We sell remote control toys through supermarkets and online shops, and want a dancing robot cat for next season. It is sold as a set with its remote, mainly to families with children of primary school age.

1. Volume is 100,000 sets a year. This is a cheap toy, so cost matters in every decision.
2. The cat drives forward and back and steers on smooth indoor floors, at 0.35 m/s or more.
3. It dances to its own music: it bows, sits, lies down and does push-ups. From standing, it reaches any pose within 1 s.
4. Standing, it fits in 235 mm length, 210 mm width and 260 mm height. Cat and remote, with all cells, weigh no more than 750 g together.
5. One charge gives 0.8 h of play. It recharges from a USB-C supply within 3 h, and must not move meanwhile.
6. The remote has sixteen keys and runs on two AAA cells (IEC R03, 10.5 mm by 44.5 mm).
7. A child can turn the head by hand at least 35° each way, and twist the body at least 10° each way. Both stay where they are put.
8. Children will hold a leg while it moves, or push it by hand. The drive must survive both.
9. It meets EN IEC 62115. Battery compartments open only with a tool, and their screws stay with the covers.
10. The eyes light up, and the cat reacts to a pat on the head. No wires show, and no screws are seen from the front.
11. The maker is a plastic toy factory. Its moulds open straight, without slides, and assembly is by hand with screwdrivers and small presses.

**Design reasoning**

**What has to move**

The cat must roll, steer and change pose. I put a wheel at the end of each leg, so that one set of legs does both. The knees are fixed and only the hips swing. With the front legs forward the chest drops into a bow, with the rear legs back the rump sits, and both together make push-ups.

The hips stand 90 mm apart, with 72 mm from hip to wheel in front and 78 mm behind. At rest the front legs lean 18° forward and the rear ones 35° back, which gives a wheelbase of 157 mm. The front pair swings 75° forward and 25° back from there, the rear pair 60° forward and 55° back.

The worst hip load is rising with the legs level. The set weighs about 670 g, of which the cat is 600 g, or 5.9 N. With half of it on each pair, the front hips need 2.95 × 0.072 = 0.21 N·m and the rear ones 2.95 × 0.078 = 0.23 N·m.

**One motor for two hips**

A motor for each leg would allow more tricks. But a gearbox with a size 130 motor lying along the hip axis is 34.6 mm deep at the motor. Two side by side need 69 mm, and the rump is about 50 mm wide inside. They would also add two motors to a cheap toy. So each pair of legs shares one gearbox and one cross shaft.

The motor gives 0.9 mN·m at 8,400 rpm on 3 V. Five meshes give 34/9 × 3.4 × 3.4 × 3.4 × 3.6 = 535:1. At about 88% for each mesh, that leaves 0.9 × 535 × 0.52 = 250 mN·m at 94°/s. That is only 0.02 N·m over the 0.23 N·m and rests on guessed losses, so it isn't shown that the cat can rise.

A held leg stalls the motor, so its current is limited to 0.9 A and the controller then stops it. A pushed leg would load the teeth directly. The output gear therefore drives the shaft through a toothed clutch, pressed together by a spring with about 42 N. I estimate that it slips between 0.4 and 0.65 N·m. At 0.65 N·m the last mesh carries 650 / 12.6 = 52 N. With module 0.7, a 6.6 mm face and a form factor of 0.3, the root sees 52 / (0.7 × 6.6 × 0.3) = 38 MPa. The same tooth counts at module 0.5 would see 73 MPa, which is more than acetal bears, so only this stage is coarser. The last two meshes pair nylon with acetal.

The cross shaft is a 5.5 mm hexagon of C45 steel. Its weakest sections are the 4 mm clip grooves: 16 × 650 / (π × 4³) = 52 MPa at slip. An acetal hub is pressed on each end and screwed to its leg. A bronze wiper on a segmented board tells the controller the hip angle in steps of 5°.

With the front legs right back and the rear ones right forward, the rear wheels could strike the front shins. So the controller swings the front pair back from standing only while the rear pair stands or is further back. It swings the rear pair forward from standing only while the front pair stands or is further forward. The legs then stay about 26 mm apart, and a step of 5° moves a rear wheel by only 78 × 0.087 = 6.8 mm. No pose in the brief needs more, but a hand can still push the legs together.

**Driving and steering**

Only the front wheels are driven, each by its own motor, and the cat steers by their difference in speed. A motor in the chest would have to reach the wheel through the hip, where the cross shaft already sits, and each swing of the leg would roll the wheel. So the motor lies along the shin, with a crown gear to turn the corner. The train gives 24/9 × 2.4 × 2.4 × 3.2 = 49:1, or 170 rpm. On a 48 mm wheel that is 0.43 m/s.

The rear wheels don't steer, so they must skid sideways. Each front wheel gets about 0.9 × 49 × 0.57 = 25 mN·m after losses and pushes with 25 / 24 = 1.04 N, and on a 148 mm track the pair turns the cat with 0.154 N·m. With half the weight behind and hard treads at a friction of 0.3, the skid takes 2.95 × 0.3 × 0.157 = 0.14 N·m. Soft treads at 0.8 would take 0.37 N·m and the cat would not turn. The front treads are therefore TPE and the rear ones ABS.

**Head and waist**

Neither needs a motor. The head's two halves close round the flange of a collar fixed in the chest. The rump ends in a hollow spigot whose flange is trapped in the chest. A rubber pad, squeezed by 0.7 mm, holds each joint. Moulded keys stop the neck at 40° and the waist at 15° each way. Both joints are hollow, so the leads pass through.

**Shells that open straight**

At this volume every shell is moulded, in ABS with walls of about 2 mm. Without slides, each body has to be split where its holes are. The torso's seam runs through the hip bores and the waist, so each half moulds half a bore. The legs split along their length. The head splits through the ears, which lets two of its four screws sit in them.

Chest and rump screws enter from below, head screws from behind and leg screws from the inner side. All 58 tapping screws are one size, 2.2 × 6.5 mm. Gears are moulded in acetal or nylon, and the compound ones run on 2 mm steel pins in greased plain bores. Motors, gear pins, clips, cell, speaker, switch and charge socket are bought.

**Power and wiring**

I estimate an average draw of 0.7 A for drives, sound and eyes, and the controller adds 0.04 A. A 600 mAh pouch cell then lasts 0.6 / 0.74 = 0.81 h. At the most the cat can draw 4 A, so it is a high-rate cell, good for 6 A. It lies in the belly behind a cover with a captive M2 screw, and the remote's door has the same screw. A voltage at the charge socket holds the controller in reset, so nothing moves.

The main board stands upright in the chest. Ten leads run up through the collar to the eye board, which serves the LEDs, infrared receiver, touch foil, speaker and charge socket. The wheel motors' leads run up the hollow legs and through a notch in each front hub. The rear hip leads pass the waist. Infrared is cheaper than radio and needs no pairing, but the receiver looks forward through the visor, so commands from behind depend on reflections.

**Building it**

The clutches are built on their shafts with an arbor press, then dropped into the gearboxes as units. Heat-staking the wipers would need a bench of its own, so the same press heads the wiper arms' acetal pegs cold. It spreads them from 1.25 to 1.9 mm, over the wipers' 1.4 mm holes. Each leg is closed round its wheel gearbox or axle seat and pressed on the cross shaft. Complete axles are laid into the open lower torso halves. The rump is closed first and its spigot laid in the chest, then the leads are plugged into the main board and the upper chest closes over them. The head is plugged in and closed after that, with slack in its lead, and the cell goes in last. The cell can be changed with one screw. The rear wheels' domes are cemented, so those wheels can't be taken apart.

**Check against the brief**

1. Volume: every main process suits 100,000 a year. Cost is not worked out, and must be before release.
2. Speed: met at 0.43 m/s at the motor's 3 V rating. Steering is to be tested on several floors, as 0.154 against 0.14 N·m rests on a guessed friction. If the cat doesn't turn, the rear treads need a slicker plastic.
3. Poses: to be tested on a nearly empty cell. The longest move from standing takes 75 / 94 = 0.8 s, but the hips have only 0.02 N·m to spare when the cat rises. If that fails, their gears need a higher ratio, for which 0.2 s is left. Music: provided, by a sound memory and a speaker.
4. Size: met, at about 211 × 190 × 233 mm standing. Mass: 670 g by estimate, to be weighed.
5. Play: 0.81 h by estimate, too close to call and to be tested. A shortfall means a larger cell and bay. Charging at 0.3 A takes 2 h plus the final taper, about 2.5 h, to be tested. No movement while charging: met by the reset.
6. Remote: met, with sixteen keys and a bay for two AAA cells, 22.2 mm wide and 48.6 mm between the contacts.
7. Hand joints: the angles are met, at 40° and 15°. The pads' hold is to be tested new and after wear.
8. Held or pushed legs: to be tested. The current limit covers a held pair, and the clutch a pair pushed together. The clutch doesn't cover one leg twisted against the other. There, 30 N at a rear wheel puts 2.3 N·m and 186 MPa into the shaft's grooves. That stays open: the acetal hubs take the same torque, and must be worked out for it and strengthened if they are too weak. The wheel gears have no clutch, so their teeth must be worked out for a cat pushed along under a hand's weight, and strengthened if they are too weak.
9. EN IEC 62115: the covers are designed for it. The full standard is to be tested.
10. Eyes and pat: provided, with the touch response to be tested. Hidden wires and screws: met. The front wheels' screws face sideways.
11. Moulds: met, with no slides. Assembly: missed in part. Besides screwdrivers and small presses it needs cement for the trim, the rear domes, the cell's foam and some parts in the head, and soldering for some leads and the remote's cell springs. Before release, either the buyer agrees to benches for these two jobs, or the joints must be redrawn to do without them. That means working out catches or press fits that hold the cemented parts, and plugs or sprung contacts for the soldered leads.

Some trade-offs remain. The motors make the shins bulge beyond the wheels, so from about 55° forward the cat lies on its shins and can't drive. The hips have no brake. With the legs level, up to 230 / 535 = 0.43 mN·m pushes back on the motor before losses, and whether friction holds that is to be measured. If a pose sinks, the hips need a brake. The model doesn't have the redrawn joints yet: it still has the cemented and soldered ones.

design.py (build123d, millimetres) builds the pieces and their assembly, and ends with product, the parts list, where each made piece names the folder of its shop programs. Its other words: bodies: what moves as one, the first standing still; joins: how the copies of a body hold; joints: a tree, each at 0 in the pose drawn; stops: copies that meet at the end of a range; couples: gears, screws, belts and cables; rolls: how it runs on the floor; cables: drawn only; order: each copy with the way it comes from, and how far; show: about six seconds of the product at work; along: threaded on before the wire is fixed; beside: lies by the product; yearly: how many are made in a year; spec: the ratings, loads, sizes and flows of such a product; drives: what moves each axis. Part 1 of 4:

FILE: design.py
"""Remote control dancing robot cat, with its remote."""

import math
from bisect import bisect
from functools import cache
from itertools import accumulate

from build123d import *


# ---- Skeleton: x to the cat's left, y to its tail
WHEEL_R = 24
HIP_SPACING = 90
SPINE_SLOPE = 3
FRONT_LEG, REAR_LEG = 72, 78
FRONT_SWING = 18
NECK_AT, NECK_LEAN, NECK_TURN = (0, -2, 42.5), 9, 3
WAIST_Y = 47.5
HIP_Z = WHEEL_R + FRONT_LEG * math.cos(math.radians(FRONT_SWING))
REAR_SWING = -math.degrees(math.acos((HIP_Z - HIP_SPACING * math.sin(math.radians(SPINE_SLOPE)) - WHEEL_R) / REAR_LEG))
FRONT_RANGE, REAR_RANGE = (-75, 25), (-60, 55)  # the front legs swing from level to 7 degrees past plumb, where the cat still stands
WAIST_RANGE, NECK_RANGE = 15, 40

# ---- Mouldings and their screws
WALL = 2
DRAFT = 0.7
LIP_IN, LIP_OUT, LIP_HIGH, LIP_PLAY = 1.95, 1.03, 1.2, 0.05
SCREW_D, SCREW_LONG = 2.2, 6.5
PILOT_D, CLEAR_D, BOSS_D, WELL_D, WELL_WALL, WELL_FLOOR = 1.75, 2.4, 4.4, 5, 1.2, 1.6
CAPTIVE_D, CAPTIVE_LONG, CAPTIVE_WAIST, CAPTIVE_HOLE = 2, 6, (1.5, 3.9), 1.7  # the screw of each cell cover stays in it, as EN IEC 62115 asks
NUT, NUT_SEAT, NUT_BOSS_D = (4, 1.6), 2.3, 8.2  # ISO 4032 M2; the screw's thread draws back into the floor under it
PAD = (6, 5, 3)  # rubber friction pad of waist and neck
PAD_SQUEEZE, PAD_CORNER = 0.7, 0.6

# ---- Head: x to the left, y up the neck, z forward from the seam. Rows: y, width, depth, fullness, seam
HEAD = ((-1.5, -44.5, 44.5, -44.7, 48, (2.7, 2), 0), (31, -44.4, 44.4, -44.9, 47.6, (2.6, 2), 0), (37, -43.6, 43.6, -45.5, 45.6, (2.55, 2), 0),
        (44, -42.4, 42.4, -45.6, 43, (2.5, 2), 0), (56, -40.6, 40.6, -43.8, 40, (2.4, 2), 0), (84, -42, 42, -46, 42.3, (2.2, 2), 0))
HEAD_ENDS = dict(start=(29, (2.35, 1.95, 2.45)), end=(40, (2.3, 2.1, 2)))
VISOR = ((0, 39.5), (12, 38), (24, 36), (32, 37), (36, 43), (36.5, 51), (34, 58), (27, 64.5), (16, 68.5), (0, 70))
VISOR_SUNK, VISOR_BACK, VISOR_FLANGE, VISOR_FOOT, MASK_BACK = 0.4, 3.3, 1.5, 15, 4.7
VISOR_FLARE = 0.012  # of the width, for each mm of depth
EYE, EYE_D, EYE_FRONT, EYE_TILT, EYE_SLOPE = (18.5, 52.5), 19, 31, 28, 39
BROW_R, BROW_ARC = (11, 14), (52, 124)
EYE_BOARD_Z, EYE_BOARD_SCREWS = 12, ((0, 27), (0, 74))
RECEIVER_AT, RECEIVER_SEAT, RECEIVER_PINS_Y, RECEIVER_PITCH = (0, 48.5), 35, 42, 2.54
COMB_Y, COMB_GROOVE = (40.7, 42.6), 0.7  # it leads the receiver's legs to their holes
BAFFLE_PEGS, BAFFLE_PEG_D = ((7.5, EYE[1]), (-7.5, EYE[1])), 1.6
NOSE = ((0, 30), (3.5, 32), (6.5, 35), (5, 37.3), (0, 38))
NOSE_SEAT, NOSE_HIGH, NOSE_PEG = 45.2, 3.8, (0, 34.5)
MOUTH = ((0.3, 29.5), (2.2, 25.3), (7, 23.6), (11.5, 25), (14, 27))
WHISKERS = (((25, 29.3), (33, 32.6), (40, 34.3)), ((24, 24), (31, 23.3), (38, 22.6)))
GROOVE_WIDE, GROOVE_DEEP = 1.4, 0.6
HEAD_SCREWS, HEAD_JOINT = ((30, 17), (-30, 17)), 16
EAR = ((42, 12, 40, -12, 5, (4, 2.2), 0), (43.5, 11, 43.8, -16, 7, (4, 2.2), 0), (48, 8, 45.3, -22, 7.5, (4, 2.1), 0), (55, 3, 46, -27.5, 7.5, (4, 2), 0),
       (65, 0, 46.3, -29.5, 7, (4, 1.9), 0), (75, 4, 46.2, -25.5, 6.3, (4, 1.9), 0), (83, 11.5, 45, -19, 5.5, (4, 1.9), 0), (90, 20, 43.3, -12.3, 5, (3.6, 2), 0),
       (98.5, 21.5, 46, -12.5, 5, (3, 2), 0))
EAR_ENDS = dict(end=(20, (2, 1.7, 2.8)))
LOBE = ((19.5, 72), (21, 81), (26.5, 88), (33.5, 92), (38.7, 88), (40.7, 79), (40, 67), (35.5, 59), (26.5, 62))
LOBE_FRONT, LOBE_WALL, EAR_SCREW, EAR_JOINT = 4.2, 1.8, (32, 82), -4
SPEAKER_Y, SPEAKER_D, SPEAKER_SEAT = 50, 28, -37
SOCKET_Y, SOCKET_SEAT, SOCKET_EARS = 27, -36, 8
FOIL, FOIL_CORNER, FOIL_AT, FOIL_SLOPE = (16, 9, 0.3), 1.5, (0, 79.5, 6.5), 8
COLLAR_D, COLLAR_FOOT, COLLAR_FLANGE_D, COLLAR_FLANGE, COLLAR_SCREWS = 31, -9.5, 36, (3.4, 5.2), 9.5
COLLAR_KEY, COLLAR_KEY_R, COLLAR_KEY_HIGH = 7, 16, 3
NECK_WAY_D = 13  # a JST SH plug of ten ways passes

# ---- Torso: origin on the front hip axis, z = 0 the seam. Rows: y, width, height, fullness, seam
CHEST = ((-33.5, -41, 41, -34, 33.5, (2.3, 2.5), 0), (4, -40.6, 40.6, -33.7, 34.2, (2.3, 2.5), 0), (13, -38.7, 38.7, -33, 33.7, (2.3, 2.5), 0),
         (23, -35, 35, -32.3, 32, (2.2, 2.5), 0), (33, -31.4, 31.4, -32, 30.6, (2.2, 2.5), 0), (48, -29, 29, -33, 30, (2.2, 2.5), 0))
CHEST_ENDS = dict(start=(31, (2.3, 2.3, 2.1)))
NECK = ((3, -26, 26, -34, 33, (3, 2), 2), (12, -26, 26, -34, 32.3, (3, 2), 2), (18, -26, 26, -34, 30, (3, 2), 2),
        (23, -26, 26, -34, 27, (2.8, 2), 2), (28, -25, 25, -33, 23, (2.5, 2), 2), (32, -22, 22, -26, 20, (2.2, 2), 2),
        (36, -20, 20, -20, 18, (2, 2), 2), (45, -18.5, 18.5, -16.5, 17, (2, 2), 2))
NECK_TOP, NECK_TOP_SLOPE = (0, 17, 42.5), 16
BIB_AT, BIB_SLOPE, BIB_WIDE, BIB_THICK, BIB_PEG = (0, -28, 21.5), 33, 11, 1, (2.2, -2.4)
LAPEL, LAPEL_HIGH = ((0, -32.6), (10, -31.6), (16.8, -28), (18.7, -21), (18.2, -13), (16, -5), (9, 1), (0, 2)), 1.2
PANEL_WIDE, PANEL_TOP, PANEL_DEEP = 14.5, -11, 1.4
BAND_Y, BAND_DEEP = (39, 45), 0.5
RUMP = ((47.4, -24, 24, -28, 25.5, (2.3, 2.5), 0), (51, -27.2, 27.2, -32.5, 30.5, (2.4, 2.5), 0), (58, -27.2, 27.2, -33.5, 34, (2.7, 2.6), 0),
        (68, -27.2, 27.2, -34.5, 38.5, (3, 2.7), 0), (79, -27.2, 27.2, -36, 40, (3, 2.8), 0), (90, -27.2, 27.2, -35.8, 38.8, (3, 2.8), 0),
        (122, -27.2, 27.2, -35.8, 38.7, (2.9, 2.7), 0))
RUMP_ENDS = dict(end=(32, (2.5, 2.3, 2.2)))
CHEST_SIDE, RUMP_SIDE = 37, 27.6
CHEST_SCREWS = ((23, -23), (-23, -23), (27, 23), (-27, 23))
RUMP_SCREWS = ((12, 111), (-12, 111))
SPIGOT_D, SPIGOT_FLANGE_D, SPIGOT_FLANGE = 26, 33, (42.7, 44.9)
CELL, CELL_Y, COVER_SEAT, COVER_SCREW = (25, 32, 9), 5, -29.5, (0, 26.5)  # 902530 pouch
CELL_PLUG, CELL_PLUG_AT = (4.4, 12, 8.6), (16.4, -0.5)
FOAM, FOAM_THICK, FOAM_CORNER = (22, 26), 2, 2
SWITCH_Y, SWITCH_SEAT, SWITCH_EARS, SWITCH_TRAVEL = 36, -24.5, 7.5, 3
MAIN_BOARD, MAIN_BOARD_Y, MAIN_BOARD_Z = (37, 40, 1.2), -17.6, 0
TAIL_ROOT, TAIL_ROOT_SLOPE = (0, 112.1, 29.2), 50
TAIL = ((0, 0, 5.2), (4.2, 4.6, 4.9), (8.9, 14.3, 4.8), (9.7, 25.3, 4.7), (3.4, 38.8, 4.5), (0.4, 48.3, 4.3), (3.4, 56.3, 4), (10.4, 59.8, 3.7), (18.4, 58.8, 3.5))
TAIL_THICK = 7.8
TAIL_COLLAR = ((0, 4.7, 6.8), (0.8, 4.65, 6.7), (1.5, 4.15, 5.7), (3, 3.6, 4.5))  # height, half width and half length
TAIL_NECK, TAIL_WALL = (4, 6), 2.4  # half width and half length, on the seat
TAIL_FLANGE, TAIL_FLANGE_AT, TAIL_FLANGE_BACK, TAIL_GATE_FLAT = (7, 9), 2.5, 5.4, -11.3

# ---- Hips
RING_D, RING_HIGH, RING_NECK_D, RING_SEAT = (35.5, 32), 4.7, 22, 2.4
HIP_GAP = 5
HUB_D, HUB_FLANGE_D, HUB_SCREW_R, HUB_PEG, HUB_BOSS_D, HUB_END = 18, 25, 5.7, 2, 9.8, -12.4
HUB_WIRE, HUB_NOTCH, LEG_PLUG_HOLE = (6.4, 0), 2.4, 6  # the wheel motor's leads lie in an open notch of the hub; their JST GH plug passes the hole in the leg
HUB_LUG, STOP_THICK, STOP_PAST = (15, 5, 2.8), 3, 2  # its reach, width and thickness; the stops lie so many degrees past the range
HEX_AF, HEX_SHORT, HEX_CHAMFER = 5.5, 1.8, 0.7
HEX_PRESSED, HEX_SEAT = HEX_AF - 0.09, 8  # the sockets of hub, clutch dog and wiper arm
CLIP, CLIP_GROOVE = (4, 9, 0.7), 0.75  # DIN 6799 4: groove, outside, thickness

# ---- Legs: x from the hip axis to the wheel, y backward, z outward from the middle of the cat. Rows as above
FRONT = dict(
    rows=((-17, -16.5, 17, 33.5, 59.5, (2.4, 3), 50), (5, -15.6, 17.8, 34.3, 59.5, (2.4, 3), 50), (15, -11, 19.5, 38.3, 59.5, (2.4, 3), 50),
          (28, -3, 21.5, 41, 60, (2.5, 3), 50), (38, -5, 24.5, 39.3, 63.5, (2.5, 3), 50), (51, -14.5, 27.5, 37.5, 70, (2.5, 3), 50),
          (65, -21.3, 26.6, 37, 76, (2.5, 3.2), 50), (92.5, -21.7, 25.3, 37, 77, (2.5, 3.2), 50)),
    ends=dict(start=(17, 2), end=(23, (2.1, 1.85, 2.2))), seam=50, side=CHEST_SIDE + HIP_GAP, long=FRONT_LEG, knee=(28, 9), knee_ends=(38.3, 64),
    wheel=67, screws=((64, -13.5),))
REAR = dict(
    rows=((-18, -18.5, 19.5, 22.5, 58, (2.3, 3), 43), (5, -17.6, 20.6, 23.5, 58.3, (2.3, 3), 43), (15, -11.5, 24.3, 29, 57.5, (2.3, 3), 43),
          (28, 1.3, 28.7, 34, 54.7, (2.4, 3), 43), (41, -0.4, 31, 33, 55.3, (2.4, 3), 43), (53, -10, 31.3, 31, 59, (2.4, 3), 43),
          (68, -19.7, 28.5, 29.5, 61, (2.4, 3), 43), (97, -21, 26.5, 29.5, 61, (2.4, 3), 43)),
    ends=dict(start=(18, (2, 2, 1.8)), end=(24, 2)), seam=43, side=RUMP_SIDE + HIP_GAP, long=REAR_LEG, knee=(27, 17.5), knee_ends=(30, 58.5),
    wheel=50.5, screws=((72, -11), (72, 16)))
LEGS = dict(front=FRONT, rear=REAR)
KNEE_R, KNEE_RING, KNEE_CAP_D, KNEE_CAP_SUNK = 12.3, (8.8, 10), 8.5, 0.7
KNEE_SCOOP = (5, 1, 4)  # the dish in the front shin below the knee: its width, its depth under the knee's face, and its rise
WHEEL_GAP = 0.6

# ---- Wheels: z outward from the inner edge
TREAD, TREAD_SEAT_R, TREAD_EDGE_R, DOME_TOP, DOME_HOLE_D = (4, 17), 20.3, 21.8, 28, 6
RIM_HUB, AXLE_D, AXLE_LONG, FLATS = 8, 3, 18, (6, 4.5)

# ---- Gears
MODULE, LAST_MODULE, BACKLASH, PIN_D = 0.5, 0.7, 0.05, 2
SHIFT, PINION_TIP, ROOT_FILLET = 0.3, 0.9, 0.3  # in modules
MOTOR_T, PINION_T, HIP_T, HIP_OUT_T, WHEEL_T, WHEEL_OUT_T = 9, 10, 34, 36, 24, 32
MOTOR, MOTOR_NOSE, MOTOR_SHAFT, PINION_AT = (20, 15, 25), (6, 1.6), 5.8, 2.4  # size 130
NOSE_BORE = MOTOR_NOSE[0] + 0.1


def polar(origin, radius, angle):
    return (origin[0] + radius * math.cos(math.radians(angle)), origin[1] + radius * math.sin(math.radians(angle)))


# Hip gearbox: z along the cross shaft, 535 to 1
HIP_STEP, HIP_LAST_STEP = MODULE * (PINION_T + HIP_T) / 2, LAST_MODULE * (PINION_T + HIP_OUT_T) / 2
PIN_A = polar((0, 0), HIP_LAST_STEP, 20)
PIN_B = polar(PIN_A, HIP_STEP, 130)
PIN_C = polar(PIN_A, HIP_STEP, -35)
HIP_MOTOR = polar(PIN_C, MODULE * (MOTOR_T + HIP_T) / 2, -90)
HIP_COVER, HIP_FLOOR, HIP_MOTOR_FACE, CASE_WALL = (-19, -17), 4.9, -10.8, 1.4
HIP_FIRST, HIP_LAYER, HIP_FACE, HIP_LAST_FACE, HIP_OUT, END_PLAY = -16.3, 3, 2.5, 4, (-2, 4.6), 0.2
HIP_PIN, JOURNAL_D, TIP_ROOM = (-17.9, 26), 10, 0.3
HIP_CASE_SCREWS = ((-5, 17.5), (9.5, -16.5), (23, 14.5))
CLUTCH_T, CLUTCH_R, CLUTCH_Z, CLUTCH_FLANK = 8, (6, 9.2), (1.4, 2.2), 50
SLEEVE_D, SLEEVE_END = 9, -7
SPRING_WIRE, SPRING_D, SPRING_COILS, SPRING_FITTED, SPRING_FREE = 1.3, 12.4, 5, 12, 22
ANGLE_BOARD_Z, ANGLE_SCREWS, WIPER_TRACKS, ANGLE_STEP = (9.4, 10.4), HIP_CASE_SCREWS[:2], (6.4, 10), 5
WIPER_THICK, WIPER_FINGER, WIPER_FINGER_WIDE, WIPER_BEND, WIPER_FREE = 0.2, 8, 0.8, 13, 4.5
WIPER_CURL, WIPER_CURL_R, WIPER_TIP, LEAF_RADIUS = 55, 0.8, 0.6, 1.2
CHEST_BOX_TURN = 28

# Wheel gearbox, in the front leg's x and y, z from the motor's axis, 49 to 1
WHEEL_STEP, WHEEL_LAST_STEP = MODULE * (PINION_T + WHEEL_T) / 2, MODULE * (PINION_T + WHEEL_OUT_T) / 2
WHEEL_AXIS = (FRONT_LEG, 0)
PIN_1 = polar(WHEEL_AXIS, WHEEL_LAST_STEP, 104)
PIN_2 = polar(PIN_1, WHEEL_STEP, -15)
WHEEL_MOTOR_Z, WHEEL_MOTOR_FACE = 51, PIN_1[0] - 9.2
WHEEL_BOX, WHEEL_WALL, WHEEL_PIN = (-4.7, 8.7), 1.2, (-7.5, 18)
CROWN_Z, CROWN_R, WHEEL_LAYERS, WHEEL_FACE, WHEEL_GEAR_LONG = (-4.5, -3.05, -2), (5.5, 6.4), (0.4, 3.45, 5.9), 2, 5.1
CROWN_TOOTH = (0.46, 0.1)  # half its width at the foot and at the tip
GATE_RELIEF_WIDE, GATE_RELIEF_DEEP, CROWN_GATE_R = 2, 0.5, 3  # room in the case's floor for the gate vestiges of crown gear and wheel shaft
WHEEL_CASE_SCREWS, WHEEL_CASE_FOOT, WHEEL_SHAFT_D = ((61.5, -7), (65, 20.3)), (63, 16.1, -9.2), 6.5

# ---- Where the leads meet the boards
PLUGS = {"head": (0, 16.6), "left wheel": (14.2, 9.7), "right wheel": (-14.2, 9.7), "front hips": (14.2, 0.7), "rear hips": (-14.2, 0.7), "switch": (-4, -16.6)}
CELL_HOLES, CELL_HOLE_PITCH = (9.2, -16), 4.6
PLUG_HIGH, THIN, THICK = 4.2, 0.9, 1.3  # JST GH and SH sockets; leads of 28 and 22 AWG
EYE_PLUGS = {"head": (0, 35), "speaker": (-22, 44.3), "charge": (22, 44.3)}
HEAD_WAYS = ("VM", "GND", "EYES", "BROWS", "IR", "TOUCH", "CHARGING", "VBUS", "SPK1", "SPK2")
TOUCH_HOLE, ANGLE_PLUG, ANGLE_HOLES = (5, 69), (19.3, 7.5), ((17, 0.8), (22.5, 0.8))
REMOTE_CELL_PADS, REMOTE_LED_PADS = ((30, 5.6), (30, -6.5)), ((2, 8), (-2, 8))

# ---- Remote: z toward its keys, 0 the seam. Corners: x, y, radius
REMOTE = ((14.5, 23.5, 5.5), (21, 26.5, 5.5), (47.5, 25.5, 11.5), (52, 0, 80), (49.5, -26.5, 11), (17, -26.5, 5.5), (11, -23.5, 5.5))
REMOTE_PANEL = ((14.5, 19, 5.5), (21.5, 22.5, 5.5), (45, 21, 9), (46.5, 5.5, 45), (44.5, -9, 8), (19, -10, 7), (13.5, -11.3, 7))
REMOTE_GRIP_LINE = ((52, -12), (34.5, -14), (23, -26.5))
REMOTE_FRONT, REMOTE_BACK, REMOTE_PANEL_Z, KEY_TOP = 9, -13.5, (6.6, 8.3), 10.6
REMOTE_FRONT_R, REMOTE_BACK_R = 4, 4
REMOTE_FRONT_WALL = 2.2
CLUSTER_AT = (29, 6.6)
KEY_CENTRE = ((-4.3, -3.6, 1), (4.3, -3.6, 1), (4.3, 3.6, 1), (-4.3, 3.6, 1))
KEY_UP = ((-5.3, 6, 1), (5.3, 6, 1), (10.3, 11.2, 1.2), (5.8, 13.1, 3.5), (-5.8, 13.1, 3.5), (-10.3, 11.2, 1.2))
KEY_SIDE = ((6.7, 4, 1), (6.7, -4, 1), (12, -8.6, 1.6), (14.4, 0, 14), (12, 8.6, 1.6))
KEY_MIDDLE = (((1.3, 10.1, 1), (12.4, 10.1, 1), (10.3, 16.5, 1.4), (1.3, 16.5, 1)), ((1.3, 2, 1), (10.8, 2, 1.4), (11.7, 7.7, 1), (1.3, 7.7, 1)),
              ((1.3, -6.3, 1), (10.3, -6, 1.4), (12.2, -0.4, 1), (1.3, -0.4, 1)))
REMOTE_SCREWS, REMOTE_PEGS = ((41.5, -18), (-41.5, -18), (44.3, 18.5), (-44.3, 18.5)), ((15, -8.5), (-15, -8.5))
REMOTE_BOARD_Z, REMOTE_LED_Y = (3, 4.2), 18
AAA_D, AAA_LONG, AAA_Y, AAA_Z, DOOR_SEAT, DOOR_SCREW = 10.3, 44.3, 5.6, -6.4, -12, (0, -16.3)  # IEC R03
CONTACT_X, CONTACT_THICK = 24.3, 0.3
CELL_SPRING_WIRE, CELL_SPRING_D, CELL_SPRING_FITTED, CELL_SPRING_FREE = 0.5, 6, 2 * CONTACT_X - AAA_LONG, 7.5
PILL, KEY_TRAVEL, PILL_BOSS = (4, 0.4), 0.8, 0.5
MAT_THICK, KEY_SKIRT, SKIRT_THICK, MAT_VENT = 0.8, (0.95, 1.2), 0.5, (0.8, 0.3)  # the skirt's reach and rise, the air channels' width and depth
REMOTE_AT, REMOTE_TURN, REMOTE_DRAFT = (39, -140), 39, 2


# ---------------------------------------------------------------- Sculpted bodies
ALONG_Y = Plane(origin=(0, 0, 0), x_dir=(0, 1, 0), z_dir=(0, 0, 1))
UPRIGHT = Plane(origin=(0, 0, 0), x_dir=(0, 0, 1), z_dir=(0, -1, 0))


def cross_section(x, y0, y1, z0, z1, n, mid, slope, side):
    """The outline across X at x: y0 to y1 wide at height mid, z0 to z1 high, n how full it is above and below."""
    y, half, edges = (y0 + y1) / 2, (y1 - y0) / 2, []
    for high, power in zip((z1 - mid, z0 - mid), n):
        lean = min(slope * abs(high), 0.6 * half)
        turns = [k * math.pi / 200 for k in range(201)]
        rise = [abs(math.sin(t)) ** (2 / power) if 0 < k < 200 else 0 for k, t in enumerate(turns)]
        fine = [(y + (half - lean * r) * math.copysign(abs(math.cos(t)) ** (2 / power), math.cos(t)), mid + high * r) for t, r in zip(turns, rise)]
        run = [0, *accumulate(math.dist(a, b) for a, b in zip(fine, fine[1:]))]
        spots = [(bisect(run, s := run[-1] * k / 12) - 1, s) for k in range(1, 12)]
        inner = [[a + (b - a) * (s - run[i]) / (run[i + 1] - run[i]) for a, b in zip(fine[i], fine[i + 1])] for i, s in spots]
        ways = [Vector(0, -lean, way * high).normalized() * (run[-1] / 12) for way in (1, -1)]
        edges.append(Edge.make_spline([Vector(x, *p) for p in (fine[0], *inner, fine[-1])], ways, parameters=list(range(13)), scale=False))
    return Wire([edges[side < 0], Edge.make_line((x, y0, mid), (x, y1, mid))] if side else edges)


def domed(row, depth, power, neighbour):
    """Rows that close an end over depth, as far as the neighbouring row. power is how full the end is: one figure, or across, below and above."""
    x, y0, y1, z0, z1, n, mid = row
    y, powers, out = (y0 + y1) / 2, power if isinstance(power, tuple) else (power,) * 3, []
    for f in (0.12, 0.2, 0.3, 0.4, 0.5, 0.6, 0.7, 0.8, 0.87, 0.93, 0.97, 0.99, 1):
        left = (1 - f ** powers[0]) ** (1 / powers[0])
        below, above = ((1 - left ** p) ** (1 / p) for p in powers[1:])
        out.append((x + depth * (1 - left), y + (y0 - y) * f, y + (y1 - y) * f, mid + (z0 - mid) * below, mid + (z1 - mid) * above, n, mid))
    return [r for r in out if abs(r[0] - x) < abs(neighbour[0] - x) - 3]


def even(rows, count=30):
    """Rows at even steps, on curves that pass through the given ones and never overshoot them."""
    flat = [(*r[:5], *r[5], r[6]) for r in rows]
    steps = [math.hypot(b[0] - a[0], max(abs(v - u) for u, v in zip(a[1:5], b[1:5]))) for a, b in zip(flat, flat[1:])]
    rates = [[(v - u) / h for u, v in zip(a, b)] for a, b, h in zip(flat, flat[1:], steps)]
    slopes = [rates[0], *([2 * p * q / (p + q) if p * q > 0 else 0 for p, q in zip(a, b)] for a, b in zip(rates, rates[1:])), rates[-1]]
    out = []
    for i in range(count):
        s, k = i * sum(steps) / (count - 1), 0
        while k < len(steps) - 1 and s > steps[k]:
            s, k = s - steps[k], k + 1
        t, h = s / steps[k], steps[k]
        r = [(1 + 2 * t) * (1 - t) ** 2 * a + t * (1 - t) ** 2 * h * p + t * t * (3 - 2 * t) * b + t * t * (t - 1) * h * q
             for a, b, p, q in zip(flat[k], flat[k + 1], slopes[k], slopes[k + 1])]
        out.append((*r[:5], (r[5], r[6]), r[7]))
    return out


def laid(rows, wall, start=None, end=None):
    """The rows with their ends closed, moved in by wall square to the surface."""
    if start:
        rows = (*domed(rows[0], *start, rows[1]), *rows[1:])
    if end:
        rows = (*rows[:-1], *domed(rows[-1], -end[0], end[1], rows[-2])[::-1])
    rows = even(rows)
    if not wall:
        return rows
    out = []
    for k, r in enumerate(rows):
        a, b = rows[max(k - 1, 0)], rows[min(k + 1, len(rows) - 1)]
        slopes = [(b[i] - a[i]) / (b[0] - a[0]) * (-1 if i % 2 else 1) for i in range(1, 5)]
        shift = wall * math.sin(math.atan(sum(slopes) / 4))
        out.append((r[0] + shift, *(r[i] + (wall * math.hypot(1, m) - m * shift) * (1 if i % 2 else -1) for i, m in zip(range(1, 5), slopes)), *r[5:]))
    return out


@cache
def body(rows, wall=0.0, side=0, at=ALONG_Y, start=None, end=None):
    """A smooth solid through the rows, smaller by wall. side 1 or -1 is the half above or below the seam; a room reaches past the seam."""
    rows = [(*r[:6], r[6] - side * 0.3 * bool(wall)) for r in laid(rows, wall, start, end)]
    near = [(rows[max(k - 1, 0)], rows[min(k + 1, len(rows) - 1)]) for k in range(len(rows))]
    steep = [min(math.hypot(1, max(abs(b[1] - a[1]), abs(b[2] - a[2])) / (b[0] - a[0])), 4) for a, b in near]
    return Solid.make_loft([at * cross_section(*r, math.tan(math.radians(1.5)) * s, side) for r, s in zip(rows, steep)])


def seam_plate(rows, wall, z0, z1, at=ALONG_Y, start=None, end=None):
    """The outline of a body at its seam, smaller by wall, from z0 to z1."""
    rows = laid(rows, wall, start, end)
    sides = [[Vector(r[0], r[i], z0) for r in rows] for i in (1, 2)]
    edges = [*(Edge.make_spline(s) for s in sides), *(Edge.make_line(sides[0][k], sides[1][k]) for k in (0, -1))]
    return Solid.extrude(at * Face(Wire(edges)), (0, 0, z1 - z0))


def lip(rows, seam, way, **how):
    """The lip that stands on a shell's rim toward way."""
    return seam_plate(rows, LIP_OUT, seam, seam + way * LIP_HIGH, **how).cut(seam_plate(rows, LIP_IN, seam - way, seam + 2 * way, **how))


def rebate(rows, seam, way, **how):
    """The room for that lip in the other shell."""
    return seam_plate(rows, LIP_OUT - LIP_PLAY, seam - way, seam + way * (LIP_HIGH + 0.15), **how).cut(seam_plate(rows, WALL + 0.5, seam - 2 * way, seam + 2 * way, **how))


# ---------------------------------------------------------------- Plain features
def turned(profile, at=(0, 0)):
    """A profile of (radius, z) revolved about an upright axis."""
    with BuildPart() as part:
        with BuildSketch(Plane.XZ):
            Polygon(*profile, align=None)
        revolve(axis=Axis.Z)
    return Pos(*at) * part.part.solid()


def post(at, d, z0, z1, draft=DRAFT):
    """A round post or hole, d across at z0, that widens toward z1."""
    return turned(((0, z0), (d / 2, z0), (d / 2 + abs(z1 - z0) * math.tan(math.radians(draft)), z1), (0, z1)), at)


def hole(at, d, z0, z1, lead=0.3, seat=None, relief=0.0):
    """A hole with a lead-in at its mouth, z0. If seat is given, it has its size for only so long before z1, and relief and draft from there to the mouth."""
    way = math.copysign(1, z1 - z0)
    slope = abs(z1 - z0) - lead - seat if seat else 0
    r = d / 2 + (relief + slope * math.tan(math.radians(DRAFT)) if slope > 0 else 0)
    waist = [(d / 2 + relief, z1 - way * (seat + 2 * relief))] * bool(relief) + [(d / 2, z1 - way * seat)] if slope > 0 else []
    return turned(((0, z0 - way * 0.05), (r + lead + 0.05, z0 - way * 0.05), (r, z0 + way * lead), *waist, (d / 2, z1), (0, z1)), at)


def pilot(at, z0, z1):
    """The hole for a tapping screw, with its mouth at z0; it tapers for its core pin."""
    way = math.copysign(1, z1 - z0)
    r, slope = PILOT_D / 2 + 0.02, math.tan(math.radians(0.6))
    return turned(((0, z0 - way * 0.05), (r + 0.35, z0 - way * 0.05), (r, z0 + way * 0.3), (r - abs(z1 - z0) * slope, z1), (0, z1)), at)


def well(at, joint, out, d=CLEAR_D):
    """A screw well that opens toward out; its floor, with a hole of d, lies on the joint."""
    way = math.copysign(1, out - joint)
    floor = joint + way * WELL_FLOOR
    wide = WELL_D / 2 + abs(out - floor) * math.tan(math.radians(DRAFT))
    return turned(((0, joint - way), (d / 2, joint - way), (d / 2, floor), (WELL_D / 2, floor), (wide, out), (0, out)), at)


def well_tube(at, joint, out):
    return post(at, WELL_D + 2 * WELL_WALL, joint, out)


def block(x, y, z, draft=0.0):
    """A box between the pairs x, y and z; with draft it widens from the first z to the second."""
    (x0, x1), (y0, y1), grow = sorted(x), sorted(y), abs(z[1] - z[0]) * math.tan(math.radians(draft))
    if not draft:
        return Solid.make_box(x1 - x0, y1 - y0, abs(z[1] - z[0]), Plane(origin=(x0, y0, min(z))))
    plane = Plane(origin=(x0, y0, z[0]), x_dir=(1, 0, 0), z_dir=(0, -1, 0) if z[1] > z[0] else (0, 1, 0))
    depth, plane = y1 - y0, plane.offset(y0 - y1 if z[1] > z[0] else 0)
    return Solid.make_wedge(x1 - x0, abs(z[1] - z[0]), depth, -grow, -grow, x1 - x0 + grow, depth + grow, plane)


def inset(points, by):
    """Corners (x, y, ...) of a closed outline, moved inward."""
    turn = math.copysign(1, sum(a[0] * b[1] - b[0] * a[1] for a, b in zip(points, (*points[1:], points[0]))))
    out = []
    for k, p in enumerate(points):
        a, b = ((Vector(*v[:2]) - Vector(*u[:2])).normalized() for u, v in ((points[k - 1], p), (p, points[(k + 1) % len(points)])))
        move = Vector(-(a + b).Y, (a + b).X) * (turn * by / (1 + a.dot(b)))
        convex = math.copysign(1, a.cross(b).Z * turn)
        out.append((p[0] + move.X, p[1] + move.Y, *(max(r - by * convex, 0.3) for r in p[2:])))
    return tuple(out)


def both_sides(points):
    """A whole outline from its right half."""
    return (*points, *((-p[0], *p[1:]) for p in points[::-1] if p[0]))


def flipped(points, x=-1, y=1):
    return tuple((x * p[0], y * p[1], *p[2:]) for p in points)


def outline(points, z):
    """A closed wire at height z: a smooth curve through (x, y), or straight sides with corners (x, y, radius)."""
    if len(points[0]) == 2:
        return Wire([Edge.make_spline([Vector(*p, z) for p in points], periodic=True)])
    arcs = []
    for k, (x, y, r) in enumerate(points):
        corner = Vector(x, y, z)
        a, b = ((Vector(*q[:2], z) - corner).normalized() for q in (points[k - 1], points[(k + 1) % len(points)]))
        half = math.acos(a.dot(b)) / 2
        arcs.append((corner + a * (r / math.tan(half)), corner + (a + b).normalized() * (r / math.sin(half) - r), corner + b * (r / math.tan(half))))
    return Wire([e for k, arc in enumerate(arcs) for e in (Edge.make_line(arcs[k - 1][2], arc[0]), Edge.make_three_point_arc(*arc))])


def prism(points, z0, z1, draft=0.0):
    """An outline from z0 to z1; with draft it widens toward z1."""
    if not draft:
        return Solid.extrude(Face(outline(points, z0)), (0, 0, z1 - z0))
    return Solid.make_loft([outline(points, z0), outline(inset(points, -abs(z1 - z0) * math.tan(math.radians(draft))), z1)], ruled=True)


def oblong(x, y, r):
    return ((x[0], y[0], r), (x[1], y[0], r), (x[1], y[1], r), (x[0], y[1], r))


def stroke(points, wide, z0, z1):
    """A narrow band along a curve, with round ends."""
    path = Edge.make_spline([Vector(*p, z0) for p in points])
    left, right = ([path @ (k / 8) + (path % (k / 8)).cross(Vector(0, 0, way * wide / 2)) for k in range(9)] for way in (1, -1))
    ends = [Edge.make_three_point_arc(left[k], path @ t + (path % t) * (wide * (t - 0.5)), right[k]) for k, t in ((0, 0), (-1, 1))]
    return Solid.extrude(Face(Wire([Edge.make_spline(left), ends[1], Edge.make_spline(right), ends[0]])), (0, 0, z1 - z0))


def hexagon(across, z0, z1, more=0.0):
    """more widens it toward z1."""
    return Solid.make_loft([Wire.make_polygon([Vector(*polar((0, 0), a / math.sqrt(3), 60 * k), z) for k in range(6)]) for a, z in ((across, z0), (across + more, z1))], ruled=True)


def hex_bore(seat, mouth):
    """A press fit on the cross shaft between the pair seat, with draft from its second end to the mouth."""
    return [hexagon(HEX_PRESSED, *seat), hexagon(HEX_PRESSED, seat[1], mouth, 2 * abs(mouth - seat[1]) * math.tan(math.radians(DRAFT)))]


def nut_boss(at, joint):
    return post(at, NUT_BOSS_D, joint + NUT_SEAT + NUT[1] + 0.6, joint)


def nut_pocket(at, joint):
    """The hole for a cover's screw, and above it a tight pocket with a lead-in for the nut."""
    seat, top, tight = joint + NUT_SEAT, joint + NUT_SEAT + NUT[1], NUT[0] - 0.09
    return [post(at, CLEAR_D, joint - 1, top, 0), Pos(*at) * hexagon(tight, seat, top), Pos(*at) * hexagon(tight, top, top + 0.7, 0.7)]


def flatted(d, across, z0, z1, more=0.0):
    """A round with two flats, which face y; more widens it toward z1."""
    def wire(r, y, z):
        x = math.sqrt(r * r - y * y)
        return Wire([e for s in (1, -1) for e in (Edge.make_three_point_arc((s * x, -s * y, z), (s * r, 0, z), (s * x, s * y, z)), Edge.make_line((s * x, s * y, z), (-s * x, s * y, z)))])
    if not more:
        return Solid.extrude(Face(wire(d / 2, across / 2, z0)), (0, 0, z1 - z0))
    return Solid.make_loft([wire(d / 2, across / 2, z0), wire((d + more) / 2, (across + more) / 2, z1)], ruled=True)


def tip_radius(module, count):
    return module * (count / 2 + (PINION_TIP + SHIFT if count <= PINION_T else 1 - SHIFT))


def teeth(module, count, z0, z1):
    """An involute spur gear, 20 degrees, with rounded roots and one tooth on +x; pinions are shifted out and wheels in."""
    shift, angle = (SHIFT if count <= PINION_T else -SHIFT), math.radians(20)
    pitch, tip, blend = module * count / 2, tip_radius(module, count), ROOT_FILLET * module
    base, root = pitch * math.cos(angle), pitch - module * (1.25 - shift)
    thick, foot = module * (math.pi / 2 + 2 * shift * math.tan(angle)) - BACKLASH, root + blend

    def half(r):
        roll = math.acos(min(base / r, 1))
        return thick / (2 * pitch) + math.tan(angle) - angle - math.tan(roll) + roll

    start, wide = max(foot, base), min(blend / root, 0.8 * (math.pi / count - half(foot)))
    side = [(root, half(foot) + wide), (root + 0.29 * blend, half(foot) + 0.29 * wide), (foot, half(foot)), *((r, half(r)) for r in ((start + tip) / 2, tip))]
    edges = []
    for k in range(count):
        up, down, following = ([Vector(*polar((0, 0), r, 360 * n / count + way * math.degrees(a)), z0) for r, a in side] for n, way in ((k, -1), (k, 1), (k + 1, -1)))
        edges += [*(Edge.make_three_point_arc(*flank[i:i + 3]) for flank in (up, down) for i in (0, 2)), Edge.make_line(up[-1], down[-1]), Edge.make_line(down[0], following[0])]
    return Solid.extrude(Face(Wire(edges)), (0, 0, z1 - z0))


def other_hand(part):
    return part.mirror(Plane.XY)


ORIGIN, CUT, KEEP = (0, 0), Mode.SUBTRACT, Mode.INTERSECT
Z_TO_Y, Z_TO_X = Rot(-90, 0, 0), Rot(0, 90, 0)


# ---------------------------------------------------------------- Head
def head(wall=0.0, side=1):
    return body(HEAD, wall, side, **HEAD_ENDS)


LEFT_EAR = tuple((r[0], -r[2], -r[1], *r[3:]) for r in EAR)


def pair(left):
    return [left, left.mirror(Plane.YZ)]


def ears(wall=0.0, side=1):
    """Each ear is in two halves, one moulded with each shell; the front one has a sunken lobe."""
    ear = body(LEFT_EAR, wall, side, **EAR_ENDS)
    if side > 0:
        ear = ear.cut(prism(inset(LOBE, -wall), LOBE_FRONT - LOBE_WALL * wall / WALL, 9, 10 if not wall else DRAFT)).solid()
    return pair(ear)


def head_plate(wall, z0, z1):
    """The outline of head and ears at the seam, smaller by wall."""
    return seam_plate(HEAD, wall, z0, z1, **HEAD_ENDS).fuse(*pair(seam_plate(LEFT_EAR, wall, z0, z1, **EAR_ENDS)))


EAR_SCREWS = (EAR_SCREW, *flipped([EAR_SCREW]))
FOIL_PLACE = Pos(*FOIL_AT) * Rot(90 + FOIL_SLOPE, 0, 0)


def neck_seat():
    """The bore for the collar, and the notch that its flange takes out of the ribs."""
    r, flange, (low, high) = COLLAR_D / 2 + 0.3, COLLAR_FLANGE_D / 2 + 0.3, COLLAR_FLANGE
    return Z_TO_Y * turned(((0, -4), (r, -4), (r, low - 0.15), (flange, low - 0.1), (flange, high + 0.1), (0, high + 0.3)))


NECK_STOP_X = COLLAR_KEY_R * math.sin(math.radians(NECK_RANGE)) + COLLAR_KEY / 2 * math.cos(math.radians(NECK_RANGE)) + 0.08


def neck_ribs(side):
    """They hold the collar's flange from above and below."""
    return [block((s * NECK_STOP_X, s * (NECK_STOP_X + 1.3)), (-3, COLLAR_FLANGE[1] + 4.5), (side * 8, side * 50), DRAFT) for s in (1, -1)]


def neck_shelf():
    """It lies over the front of the collar's flange; the collar's key swings in its notch, and stops at the notch's sides."""
    low = COLLAR_FLANGE[1] + 0.4
    notch = (Z_TO_Y * post(ORIGIN, 2 * COLLAR_KEY_R + 1.4, 0, 12, 0)).intersect(block((-NECK_STOP_X, NECK_STOP_X), (0, 12), (0, 20))).solid()
    return block((-20, 20), (low, low + WALL - 0.2), (8, 50), DRAFT).cut(notch).solid()


def pad_tower(place, high):
    """A pocket for a friction pad, cored down to the shell on each side of the rib that the pad stands on."""
    x, y = PAD[0] / 2, PAD[1] / 2
    slots = [block((s * 0.65, s * x), (-y, y), (0.5, -30), -DRAFT) for s in (1, -1)]
    return place * block((-x - 1.2, x + 1.2), (-y - 1.2, y + 1.2), (high, -30), DRAFT).cut(block((-x, x), (-y, y), (0, high + 1)), *slots).solid()


def pad_pocket(place):
    return place * block((-PAD[0] / 2, PAD[0] / 2), (-PAD[1] / 2, PAD[1] / 2), (0, PAD[2]))


def window(by=0.0):
    """The visor's opening; it widens toward the inside of the head."""
    return prism(inset(both_sides(VISOR), 0.2 + by), 50, 10, 0.6)


def flared(by, deep):
    """The visor's outline, larger by by where it lies deep under the skin; it leans out toward the sides, to meet the steep cheeks more squarely."""
    points = [(x, y, max(p.Z for p, _ in head(deep).find_intersection_points(Axis((x, y, 0), (0, 0, 1))))) for x, y in both_sides(VISOR)]
    return Solid.make_loft([outline(inset([(x * (1 + (z - at) * VISOR_FLARE), y) for x, y, at in points], -by), z) for z in (8, 55)], ruled=True)


def make_face_shell():
    bosses = [*((p, HEAD_JOINT) for p in HEAD_SCREWS), *((p, EYE_BOARD_Z + 1.2) for p in EYE_BOARD_SCREWS)]
    with BuildPart() as room:
        add([head(WALL), *ears(WALL)])
        add([*neck_ribs(1), neck_shelf(), FOIL_PLACE * block((-10, 10), (-12, 12), (-6, 0)), post(NOSE_PEG, 5.6, NOSE_SEAT - 3.5, 50), prism(inset(both_sides(NOSE), -1.2), NOSE_SEAT - 1.3, 50),
             *(post(p, BOSS_D, z, 52) for p, z in bosses)], mode=CUT)
    with BuildPart() as grooves:
        add([stroke(flipped(line, s), GROOVE_WIDE, 15, 55) for line in (MOUTH, *WHISKERS) for s in (1, -1)])
        add(head(GROOVE_DEEP), mode=CUT)
    with BuildPart() as part:
        add([head(), *ears()])
        add(room.part, mode=CUT)
        add(head_plate(LIP_OUT, 0, -LIP_HIGH).cut(head_plate(LIP_IN, 1, -2)))
        add([post(p, BOSS_D, EAR_JOINT, LOBE_FRONT - 1) for p in EAR_SCREWS])
        add(window(), mode=CUT)
        add(flared(-0.1, 1.2), mode=CUT)
        add([neck_seat(), prism(inset(both_sides(NOSE), -0.1), NOSE_SEAT, 55), post(NOSE_PEG, 3.1, 38, 50, 0)], mode=CUT)
        add(grooves.part, mode=CUT)
        add([*(pilot(p, z, z + (16 if p[1] < 70 else 9)) for p, z in bosses), *(pilot(p, EAR_JOINT, LOBE_FRONT - 1.4) for p in EAR_SCREWS)], mode=CUT)
    return part.part


SPEAKER_SLOTS = [oblong((-x, x), (SPEAKER_Y + y - 0.8, SPEAKER_Y + y + 0.8), 0.7) for x, y in ((7, -8), (10, -4), (11, 0), (10, 4), (7, 8))]
SOCKET_MOUTH = oblong((-4.7, 4.7), (SOCKET_Y - 1.85, SOCKET_Y + 1.85), 1.6)
PLUG_RECESS = oblong((-6.5, 6.5), (SOCKET_Y - 3.6, SOCKET_Y + 3.6), 3)  # USB-C overmould, 12.35 x 6.5
NECK_PAD_PLACE = Pos(0, COLLAR_FLANGE[1] + 0.3, -COLLAR_FLANGE_D / 2 + PAD_SQUEEZE - PAD[2])


def make_rear_head_shell():
    sockets = [(s * SOCKET_EARS, SOCKET_Y) for s in (1, -1)]
    with BuildPart() as room:
        add([head(WALL, -1), *ears(WALL, -1)])
        add([*neck_ribs(-1), pad_tower(NECK_PAD_PLACE, 2), *(well_tube(p, HEAD_JOINT, -45) for p in HEAD_SCREWS), *(well_tube(p, EAR_JOINT, -30) for p in EAR_SCREWS),
             post((0, SPEAKER_Y), SPEAKER_D + 2.6, SPEAKER_SEAT + 2.5, -50), prism(inset(PLUG_RECESS, -1.4), SOCKET_SEAT - 3, -50, DRAFT),
             *(post(p, BOSS_D, SOCKET_SEAT, -50) for p in sockets)], mode=CUT)
    with BuildPart() as sound_room:
        add(post((0, SPEAKER_Y), SPEAKER_D - 2.5, SPEAKER_SEAT + 1, -50, -DRAFT))
        add(head(WALL + 0.05, -1), mode=KEEP)
    with BuildPart() as part:
        add([head(0, -1), *ears(0, -1)])
        add(room.part, mode=CUT)
        add(sound_room.part, mode=CUT)
        add([well_tube(p, HEAD_JOINT, -3) for p in HEAD_SCREWS])
        add(head_plate(LIP_OUT - LIP_PLAY, 1, -LIP_HIGH - 0.15).cut(head_plate(WALL + 0.5, 2, -2)), mode=CUT)
        add([neck_seat(), pad_pocket(NECK_PAD_PLACE),
             hole((0, SPEAKER_Y), SPEAKER_D + 0.15, SPEAKER_SEAT + 2.5, SPEAKER_SEAT), *(prism(s, -38.5, -52) for s in SPEAKER_SLOTS),
             prism(SOCKET_MOUTH, -30, -50), prism(PLUG_RECESS, SOCKET_SEAT - 5.8, -52, DRAFT), *(pilot(p, SOCKET_SEAT, SOCKET_SEAT - 5.5) for p in sockets),
             *(well(p, HEAD_JOINT, -45) for p in HEAD_SCREWS), *(well(p, EAR_JOINT, -30) for p in EAR_SCREWS)], mode=CUT)
    return part.part


def make_visor():
    with BuildPart() as flange:
        add(head(WALL + 0.05))
        add(flared(VISOR_FLANGE, 2.7), mode=KEEP)
    with BuildPart() as part:
        add(head(VISOR_SUNK))
        add(window(0.1), mode=KEEP)
        add(flange.part)
        add(head(VISOR_BACK), mode=CUT)
        split(bisect_by=Plane.XY.offset(VISOR_FOOT))
    return part.part


EYES = (EYE, *flipped([EYE]))
EYE_BACK = EYE_BOARD_Z + 1.2

def brows(by, z0, z1):
    """Both brows from z0 to z1, smaller by by; they have their size at the eye's lid and widen toward the board."""
    r, half, (first, last) = sum(BROW_R) / 2, (BROW_R[1] - BROW_R[0]) / 2, BROW_ARC

    def shape(z):
        more = (EYE_FRONT - z) * math.tan(math.radians(1)) - by
        tip = 6 + math.degrees(1.3 * more / r)
        upper, lower = ([polar(EYE, r + way * (half * f + more), first + (last - first) * k / 4) for k, f in enumerate((0.75, full, full, full, 0.75))] for way, full in ((1, 1), (-1, 0.8)))
        return (polar(EYE, r, first - tip), *upper, polar(EYE, r, last + tip), *lower[::-1])

    return [Solid.make_loft([outline(flipped(shape(z), s), z) for z in (z0, z1)], ruled=True) for s in (1, -1)]


def make_eye_baffle():
    """A black mask behind the visor, with a light tube for each eye and a window for the infrared receiver; two pegs locate it on the eye board,
    and a comb holds the receiver's legs over their holes."""
    comb = RECEIVER_PITCH + 1.6
    with BuildPart() as behind:
        add(head(MASK_BACK))
        add([*(post(p, EYE_D + 2.5, EYE_BACK, 50, 1.3) for p in EYES), *(post(p, BAFFLE_PEG_D + 0.4, EYE_BACK, 50) for p in BAFFLE_PEGS), post(RECEIVER_AT, 7, RECEIVER_SEAT, 50),
             block((-comb, comb), COMB_Y, (EYE_BACK + 1.5, 50), 0.6)], mode=CUT)
    with BuildPart() as part:
        add(head(VISOR_BACK + 0.05))
        add(flared(VISOR_FLANGE, VISOR_BACK), mode=KEEP)
        split(bisect_by=Plane.XY.offset(EYE_BACK))
        add(behind.part, mode=CUT)
        add([*(hole(p, EYE_D - 1, EYE_BACK, EYE_BACK + 1, 0.7) for p in EYES), *(post(p, EYE_D + 0.25, EYE_BACK, 50, -0.8) for p in EYES), *brows(-0.05, EYE_BACK - 1, 45), post(RECEIVER_AT, 4.3, 30, 50, 0)], mode=CUT)
        add([block((k * RECEIVER_PITCH - COMB_GROOVE / 2, k * RECEIVER_PITCH + COMB_GROOVE / 2), (RECEIVER_PINS_Y - COMB_GROOVE / 2, COMB_Y[1] + 1), (RECEIVER_SEAT, EYE_BACK), 0.6) for k in (-1, 0, 1)], mode=CUT)
        r, tip = BAFFLE_PEG_D / 2, EYE_BOARD_Z - 0.6
        add([turned(((0, tip), (r - 0.3, tip), (r, tip + 0.4), (r, EYE_BACK + 1), (0, EYE_BACK + 1)), p) for p in BAFFLE_PEGS])
    return part.part


def make_eye_lens():
    """A cup over the orange LEDs, its lid sloping toward +x."""
    lid = Pos(0, 0, EYE_FRONT - EYE_BACK) * Rot(0, EYE_TILT, 0)
    with BuildPart() as inside:
        add(post(ORIGIN, EYE_D - 2.6, 0, 30, -0.8))
        add(lid * block((-20, 20), (-20, 20), (-1.4, 30)), mode=CUT)
    with BuildPart() as part:
        add(post(ORIGIN, EYE_D, 0, 30, -0.8))
        add(lid * block((-20, 20), (-20, 20), (0, 30)), mode=CUT)
        add(inside.part, mode=CUT)
    return part.part


BROW_BAR = (EYE[1] + BROW_R[0] + 0.6, EYE[1] + BROW_R[0] + 2.4)


def make_brow_lens():
    """Two light pipes over the blue LEDs, on a bar that stands on the eye board."""
    with BuildPart() as part:
        add(brows(0.15, EYE_BACK + 1.5, 45))
        add(head(VISOR_BACK + 0.1), mode=KEEP)
        add([block((-EYE[0], EYE[0]), BROW_BAR, (EYE_BACK + 1.5, EYE_BACK + 3.5)), block((-5, 5), BROW_BAR, (EYE_BACK, EYE_BACK + 2))])
    return part.part


def make_nose():
    shape = both_sides(NOSE)
    layers = [outline([(x * f, NOSE_PEG[1] + (y - NOSE_PEG[1]) * f) for x, y in shape], NOSE_SEAT + NOSE_HIGH * h) for f, h in ((1, 0), (0.96, 0.45), (0.8, 0.78), (0.55, 0.94), (0.25, 1))]
    with BuildPart() as part:
        add(Solid.make_loft(layers))
        add(turned(((0, NOSE_SEAT - 3), (1.2, NOSE_SEAT - 3), (1.5, NOSE_SEAT - 2.6), (1.5, NOSE_SEAT + 0.5), (0, NOSE_SEAT + 0.5)), NOSE_PEG))
    return part.part


def make_touch_pad():
    with BuildPart() as part:
        with BuildSketch():
            RectangleRounded(*FOIL[:2], FOIL_CORNER)
        extrude(amount=FOIL[2])
    return part.part


EYE_BOARD = both_sides(((4, 77.5), (8, 69), (24, 69), (30, 62), (30, 41), (12, 38), (4, 23)))
EYE_BOARD_HOLES = (*((p, CLEAR_D) for p in EYE_BOARD_SCREWS), *((p, BAFFLE_PEG_D + 0.2) for p in BAFFLE_PEGS))


def board(corners, thick, holes):
    with BuildPart() as part:
        with BuildSketch():
            Polygon(*corners, align=None)
        extrude(amount=thick, dir=(0, 0, 1))
        if holes:
            add([post(p, d, -1, thick + 1, 0) for p, d in holes], mode=CUT)
    return part.part


def make_eye_board():
    return board(EYE_BOARD, EYE_BACK - EYE_BOARD_Z, EYE_BOARD_HOLES)


def make_collar():
    """z up the neck; the key on its flange points forward, between the stops in the face."""
    r, (low, high) = COLLAR_D / 2, COLLAR_FLANGE
    with BuildPart() as part:
        add(turned(((NECK_WAY_D / 2, COLLAR_FOOT), (r - 0.5, COLLAR_FOOT), (r - 0.15, COLLAR_FOOT + 0.4), (r, low - 0.1), (COLLAR_FLANGE_D / 2, low), (COLLAR_FLANGE_D / 2, high),
                    (r - 1.7, high), (r - 1.9, COLLAR_FOOT + 1.8), (NECK_WAY_D / 2, COLLAR_FOOT + 1.8))))
        add([post((s * COLLAR_SCREWS, 0), BOSS_D, COLLAR_FOOT + 7, COLLAR_FOOT + 1) for s in (1, -1)])
        add([pilot((s * COLLAR_SCREWS, 0), COLLAR_FOOT, COLLAR_FOOT + 6) for s in (1, -1)], mode=CUT)
        add(block((-COLLAR_KEY / 2, COLLAR_KEY / 2), (-COLLAR_KEY_R, -r + 1.6), (high + COLLAR_KEY_HIGH, high - 0.5), DRAFT))
    return part.part


def make_friction_pad():
    with BuildPart() as part:
        with BuildSketch():
            RectangleRounded(*PAD[:2], PAD_CORNER)
        extrude(amount=PAD[2])
    return part.part


# ---------------------------------------------------------------- Torso
def chest(wall=0.0, side=1):
    return body(CHEST, wall, side, **CHEST_ENDS)


def rump(wall=0.0, side=1):
    return body(RUMP, wall, side, **RUMP_ENDS)


def neck(wall=0.0):
    return body(NECK, wall, 0, UPRIGHT)


NECK_PLACE = Pos(*NECK_AT) * Rot(NECK_LEAN, 0, 0)
NECK_TOP_PLACE = Pos(*NECK_TOP) * Rot(NECK_TOP_SLOPE, 0, 0)
BIB_PLACE = Pos(*BIB_AT) * Rot(90 - BIB_SLOPE, 0, 0)
TAIL_PLACE = Pos(*TAIL_ROOT) * Rot(-TAIL_ROOT_SLOPE, 0, 0)
CHEST_BOX = Location(Plane(origin=(0, 0, 0), x_dir=(0, 1, 0), z_dir=(1, 0, 0))) * Rot(0, 0, CHEST_BOX_TURN)
RUMP_BOX = Location(Plane(origin=(0, HIP_SPACING, 0), x_dir=(0, -1, 0), z_dir=(-1, 0, 0)))
CHEST_END, RUMP_START = WAIST_Y - 0.2, WAIST_Y + 0.2


def half_space(side):
    return block((-60, 60), (-60, 140), (0, side * 60))


def hip_pads(y, face, side):
    """The flat seats of the hip rings."""
    return [(Pos(0, y, 0) * Rot(0, s * 90, 0) * post(ORIGIN, RING_D[0] + 0.6, face + 1, face - 7, 3)).intersect(half_space(side)).solid() for s in (1, -1)]


def hip_bore(y):
    return Pos(0, y, 0) * Z_TO_X * post(ORIGIN, RING_NECK_D + 0.2, -45, 45, 0)


def beside(face, y, side):
    """All that lies beyond a drafted flat on each side."""
    return [block((s * face, s * 60), y, (-side, side * 50), DRAFT) for s in (1, -1)]


def across(y0, y1, side):
    return block((-50, 50), (y0, y1), (-side, side * 50), DRAFT)


def hip_stops(y, face, swing, span, side):
    """The ribs that the lugs of the hubs meet: one hangs in the upper shell, one stands in the lower."""
    ends = sorted((SPINE_SLOPE - swing + a + math.copysign(STOP_PAST, a) for a in span), key=abs)
    a = math.radians(abs(ends[side < 0]))
    way, reach, half = -math.copysign(1, ends[side < 0]), HUB_LUG[0], HUB_LUG[1] / 2
    inner = face - RING_SEAT - HUB_LUG[2] - 0.3
    if side > 0:
        edge = reach * math.sin(a) + half * math.cos(a) + 0.05
        return [block((s * inner, s * face), (y + way * edge, y + way * (edge + STOP_THICK)), (11.6, 30), DRAFT) for s in (1, -1)]
    return [block((s * inner, s * face), (y + way * 12.9, y + way * (12.9 + STOP_THICK)), (reach * math.cos(a) - half - 0.05, -30), DRAFT) for s in (1, -1)]


def hull(points):
    """The convex outline of points."""
    def half(points):
        out = []
        for p in points:
            while len(out) > 1 and (out[-1][0] - out[-2][0]) * (p[1] - out[-2][1]) - (out[-1][1] - out[-2][1]) * (p[0] - out[-2][0]) <= 1e-9:
                out.pop()
            out.append(p)
        return out[:-1]
    return half(sorted(points)) + half(sorted(points, reverse=True))


def cradle(place, y, side, top, catch=13.5):
    """Ribs that locate a hip gear case: two along the spine that reach to top, and one across that reaches to catch."""
    rim = [(place * Pos(*polar(c, r + 0.3, a), 0)).position for c, r in hip_case_circles(CASE_WALL) for a in range(0, 360, 15)]
    shadow = hull([(round(p.Y, 2), round(z, 2)) for p in rim for z in (p.Z, p.Z - side * 60)])
    x = sorted((place * Pos(0, 0, z)).position.X for z in (HIP_COVER[0] - 0.15, HIP_FLOOR + CASE_WALL + 0.15))
    room = Solid.extrude(Face(Wire.make_polygon([Vector(x[0], *p) for p in shadow])), (x[1] - x[0], 0, 0))
    middle, hip = (x[0] + x[1]) / 2, place.position.Y
    ribs = [block((middle + dx - 0.55, middle + dx + 0.55), y, (side * top, side * 45), DRAFT) for dx in (-6, 6)]
    stop = block((x[0] - 2.5, x[1] + 2.5), (hip - 0.75, hip + 0.75), (side * catch, side * 45), DRAFT)
    return [s for rib in (*ribs, stop) for s in rib.cut(room).solids()]


def waist_bore():
    return Z_TO_Y * post(ORIGIN, SPIGOT_D + 0.3, SPIGOT_FLANGE[1], WAIST_Y + 1, 0)


def chest_half(side):
    """The plain half of the chest, with its hip seats and the band before the waist."""
    with BuildPart() as band:
        add(prism(((-36, BAND_Y[0] - 1, 0.5), (-26, BAND_Y[0] + 0.5, 20), (0, BAND_Y[1] + 1, 50), (26, BAND_Y[0] + 0.5, 20), (36, BAND_Y[0] - 1, 0.5), (36, 52, 1), (-36, 52, 1)), -side * 0.1, side * 40))
        add(body(CHEST[3:5] + ((50, *CHEST[5][1:]),), BAND_DEEP, side), mode=CUT)
    with BuildPart() as part:
        add(chest(0, side))
        add(hip_pads(0, CHEST_SIDE, side))
        add([*beside(CHEST_SIDE, (-25, 25), side), across(CHEST_END, 60, side)], mode=CUT)
        add(band.part, mode=CUT)
    return part.part


def chest_limits(side):
    return [*beside(CHEST_SIDE - RING_SEAT + 0.15, (-30, 30), side), across(CHEST_END - WALL, 60, side)]


def seam_lip(rows, y, hip, **ends):
    """The lip of a lower shell, left off at the hips and the waist."""
    return lip(rows, 0, 1, **ends).cut(block((-50, 50), (hip - 20, hip + 20), (-1, 2)), block((-50, 50), y, (-1, 2)))


def seam_rebate(rows, y, hip, **ends):
    return rebate(rows, 0, 1, **ends).cut(block((-50, 50), (hip - 19.7, hip + 19.7), (-2, 2)), block((-50, 50), y, (-2, 2)))


BOARD_SLOT_X = MAIN_BOARD[0] / 2


def board_guides(side):
    """Grooved ribs that hold the main board's edges."""
    y = (MAIN_BOARD_Y - MAIN_BOARD[2], MAIN_BOARD_Y)
    end = MAIN_BOARD_Z + side * (MAIN_BOARD[1] / 2 + 0.2)
    ribs = [block((s * (BOARD_SLOT_X - 1.2), s * (BOARD_SLOT_X + 1.3)), (y[0] - 1.3, y[1] + 1.3), (end - side * 5, side * 40), DRAFT) for s in (1, -1)]
    slot = block((-BOARD_SLOT_X - 0.2, BOARD_SLOT_X + 0.2), (y[0] - 0.12, y[1] + 0.12), (end, 0), DRAFT)
    return [rib.cut(slot).solid() for rib in ribs]


def above_neck(by):
    return NECK_TOP_PLACE * block((-40, 40), (-60, 40), (by, 30))
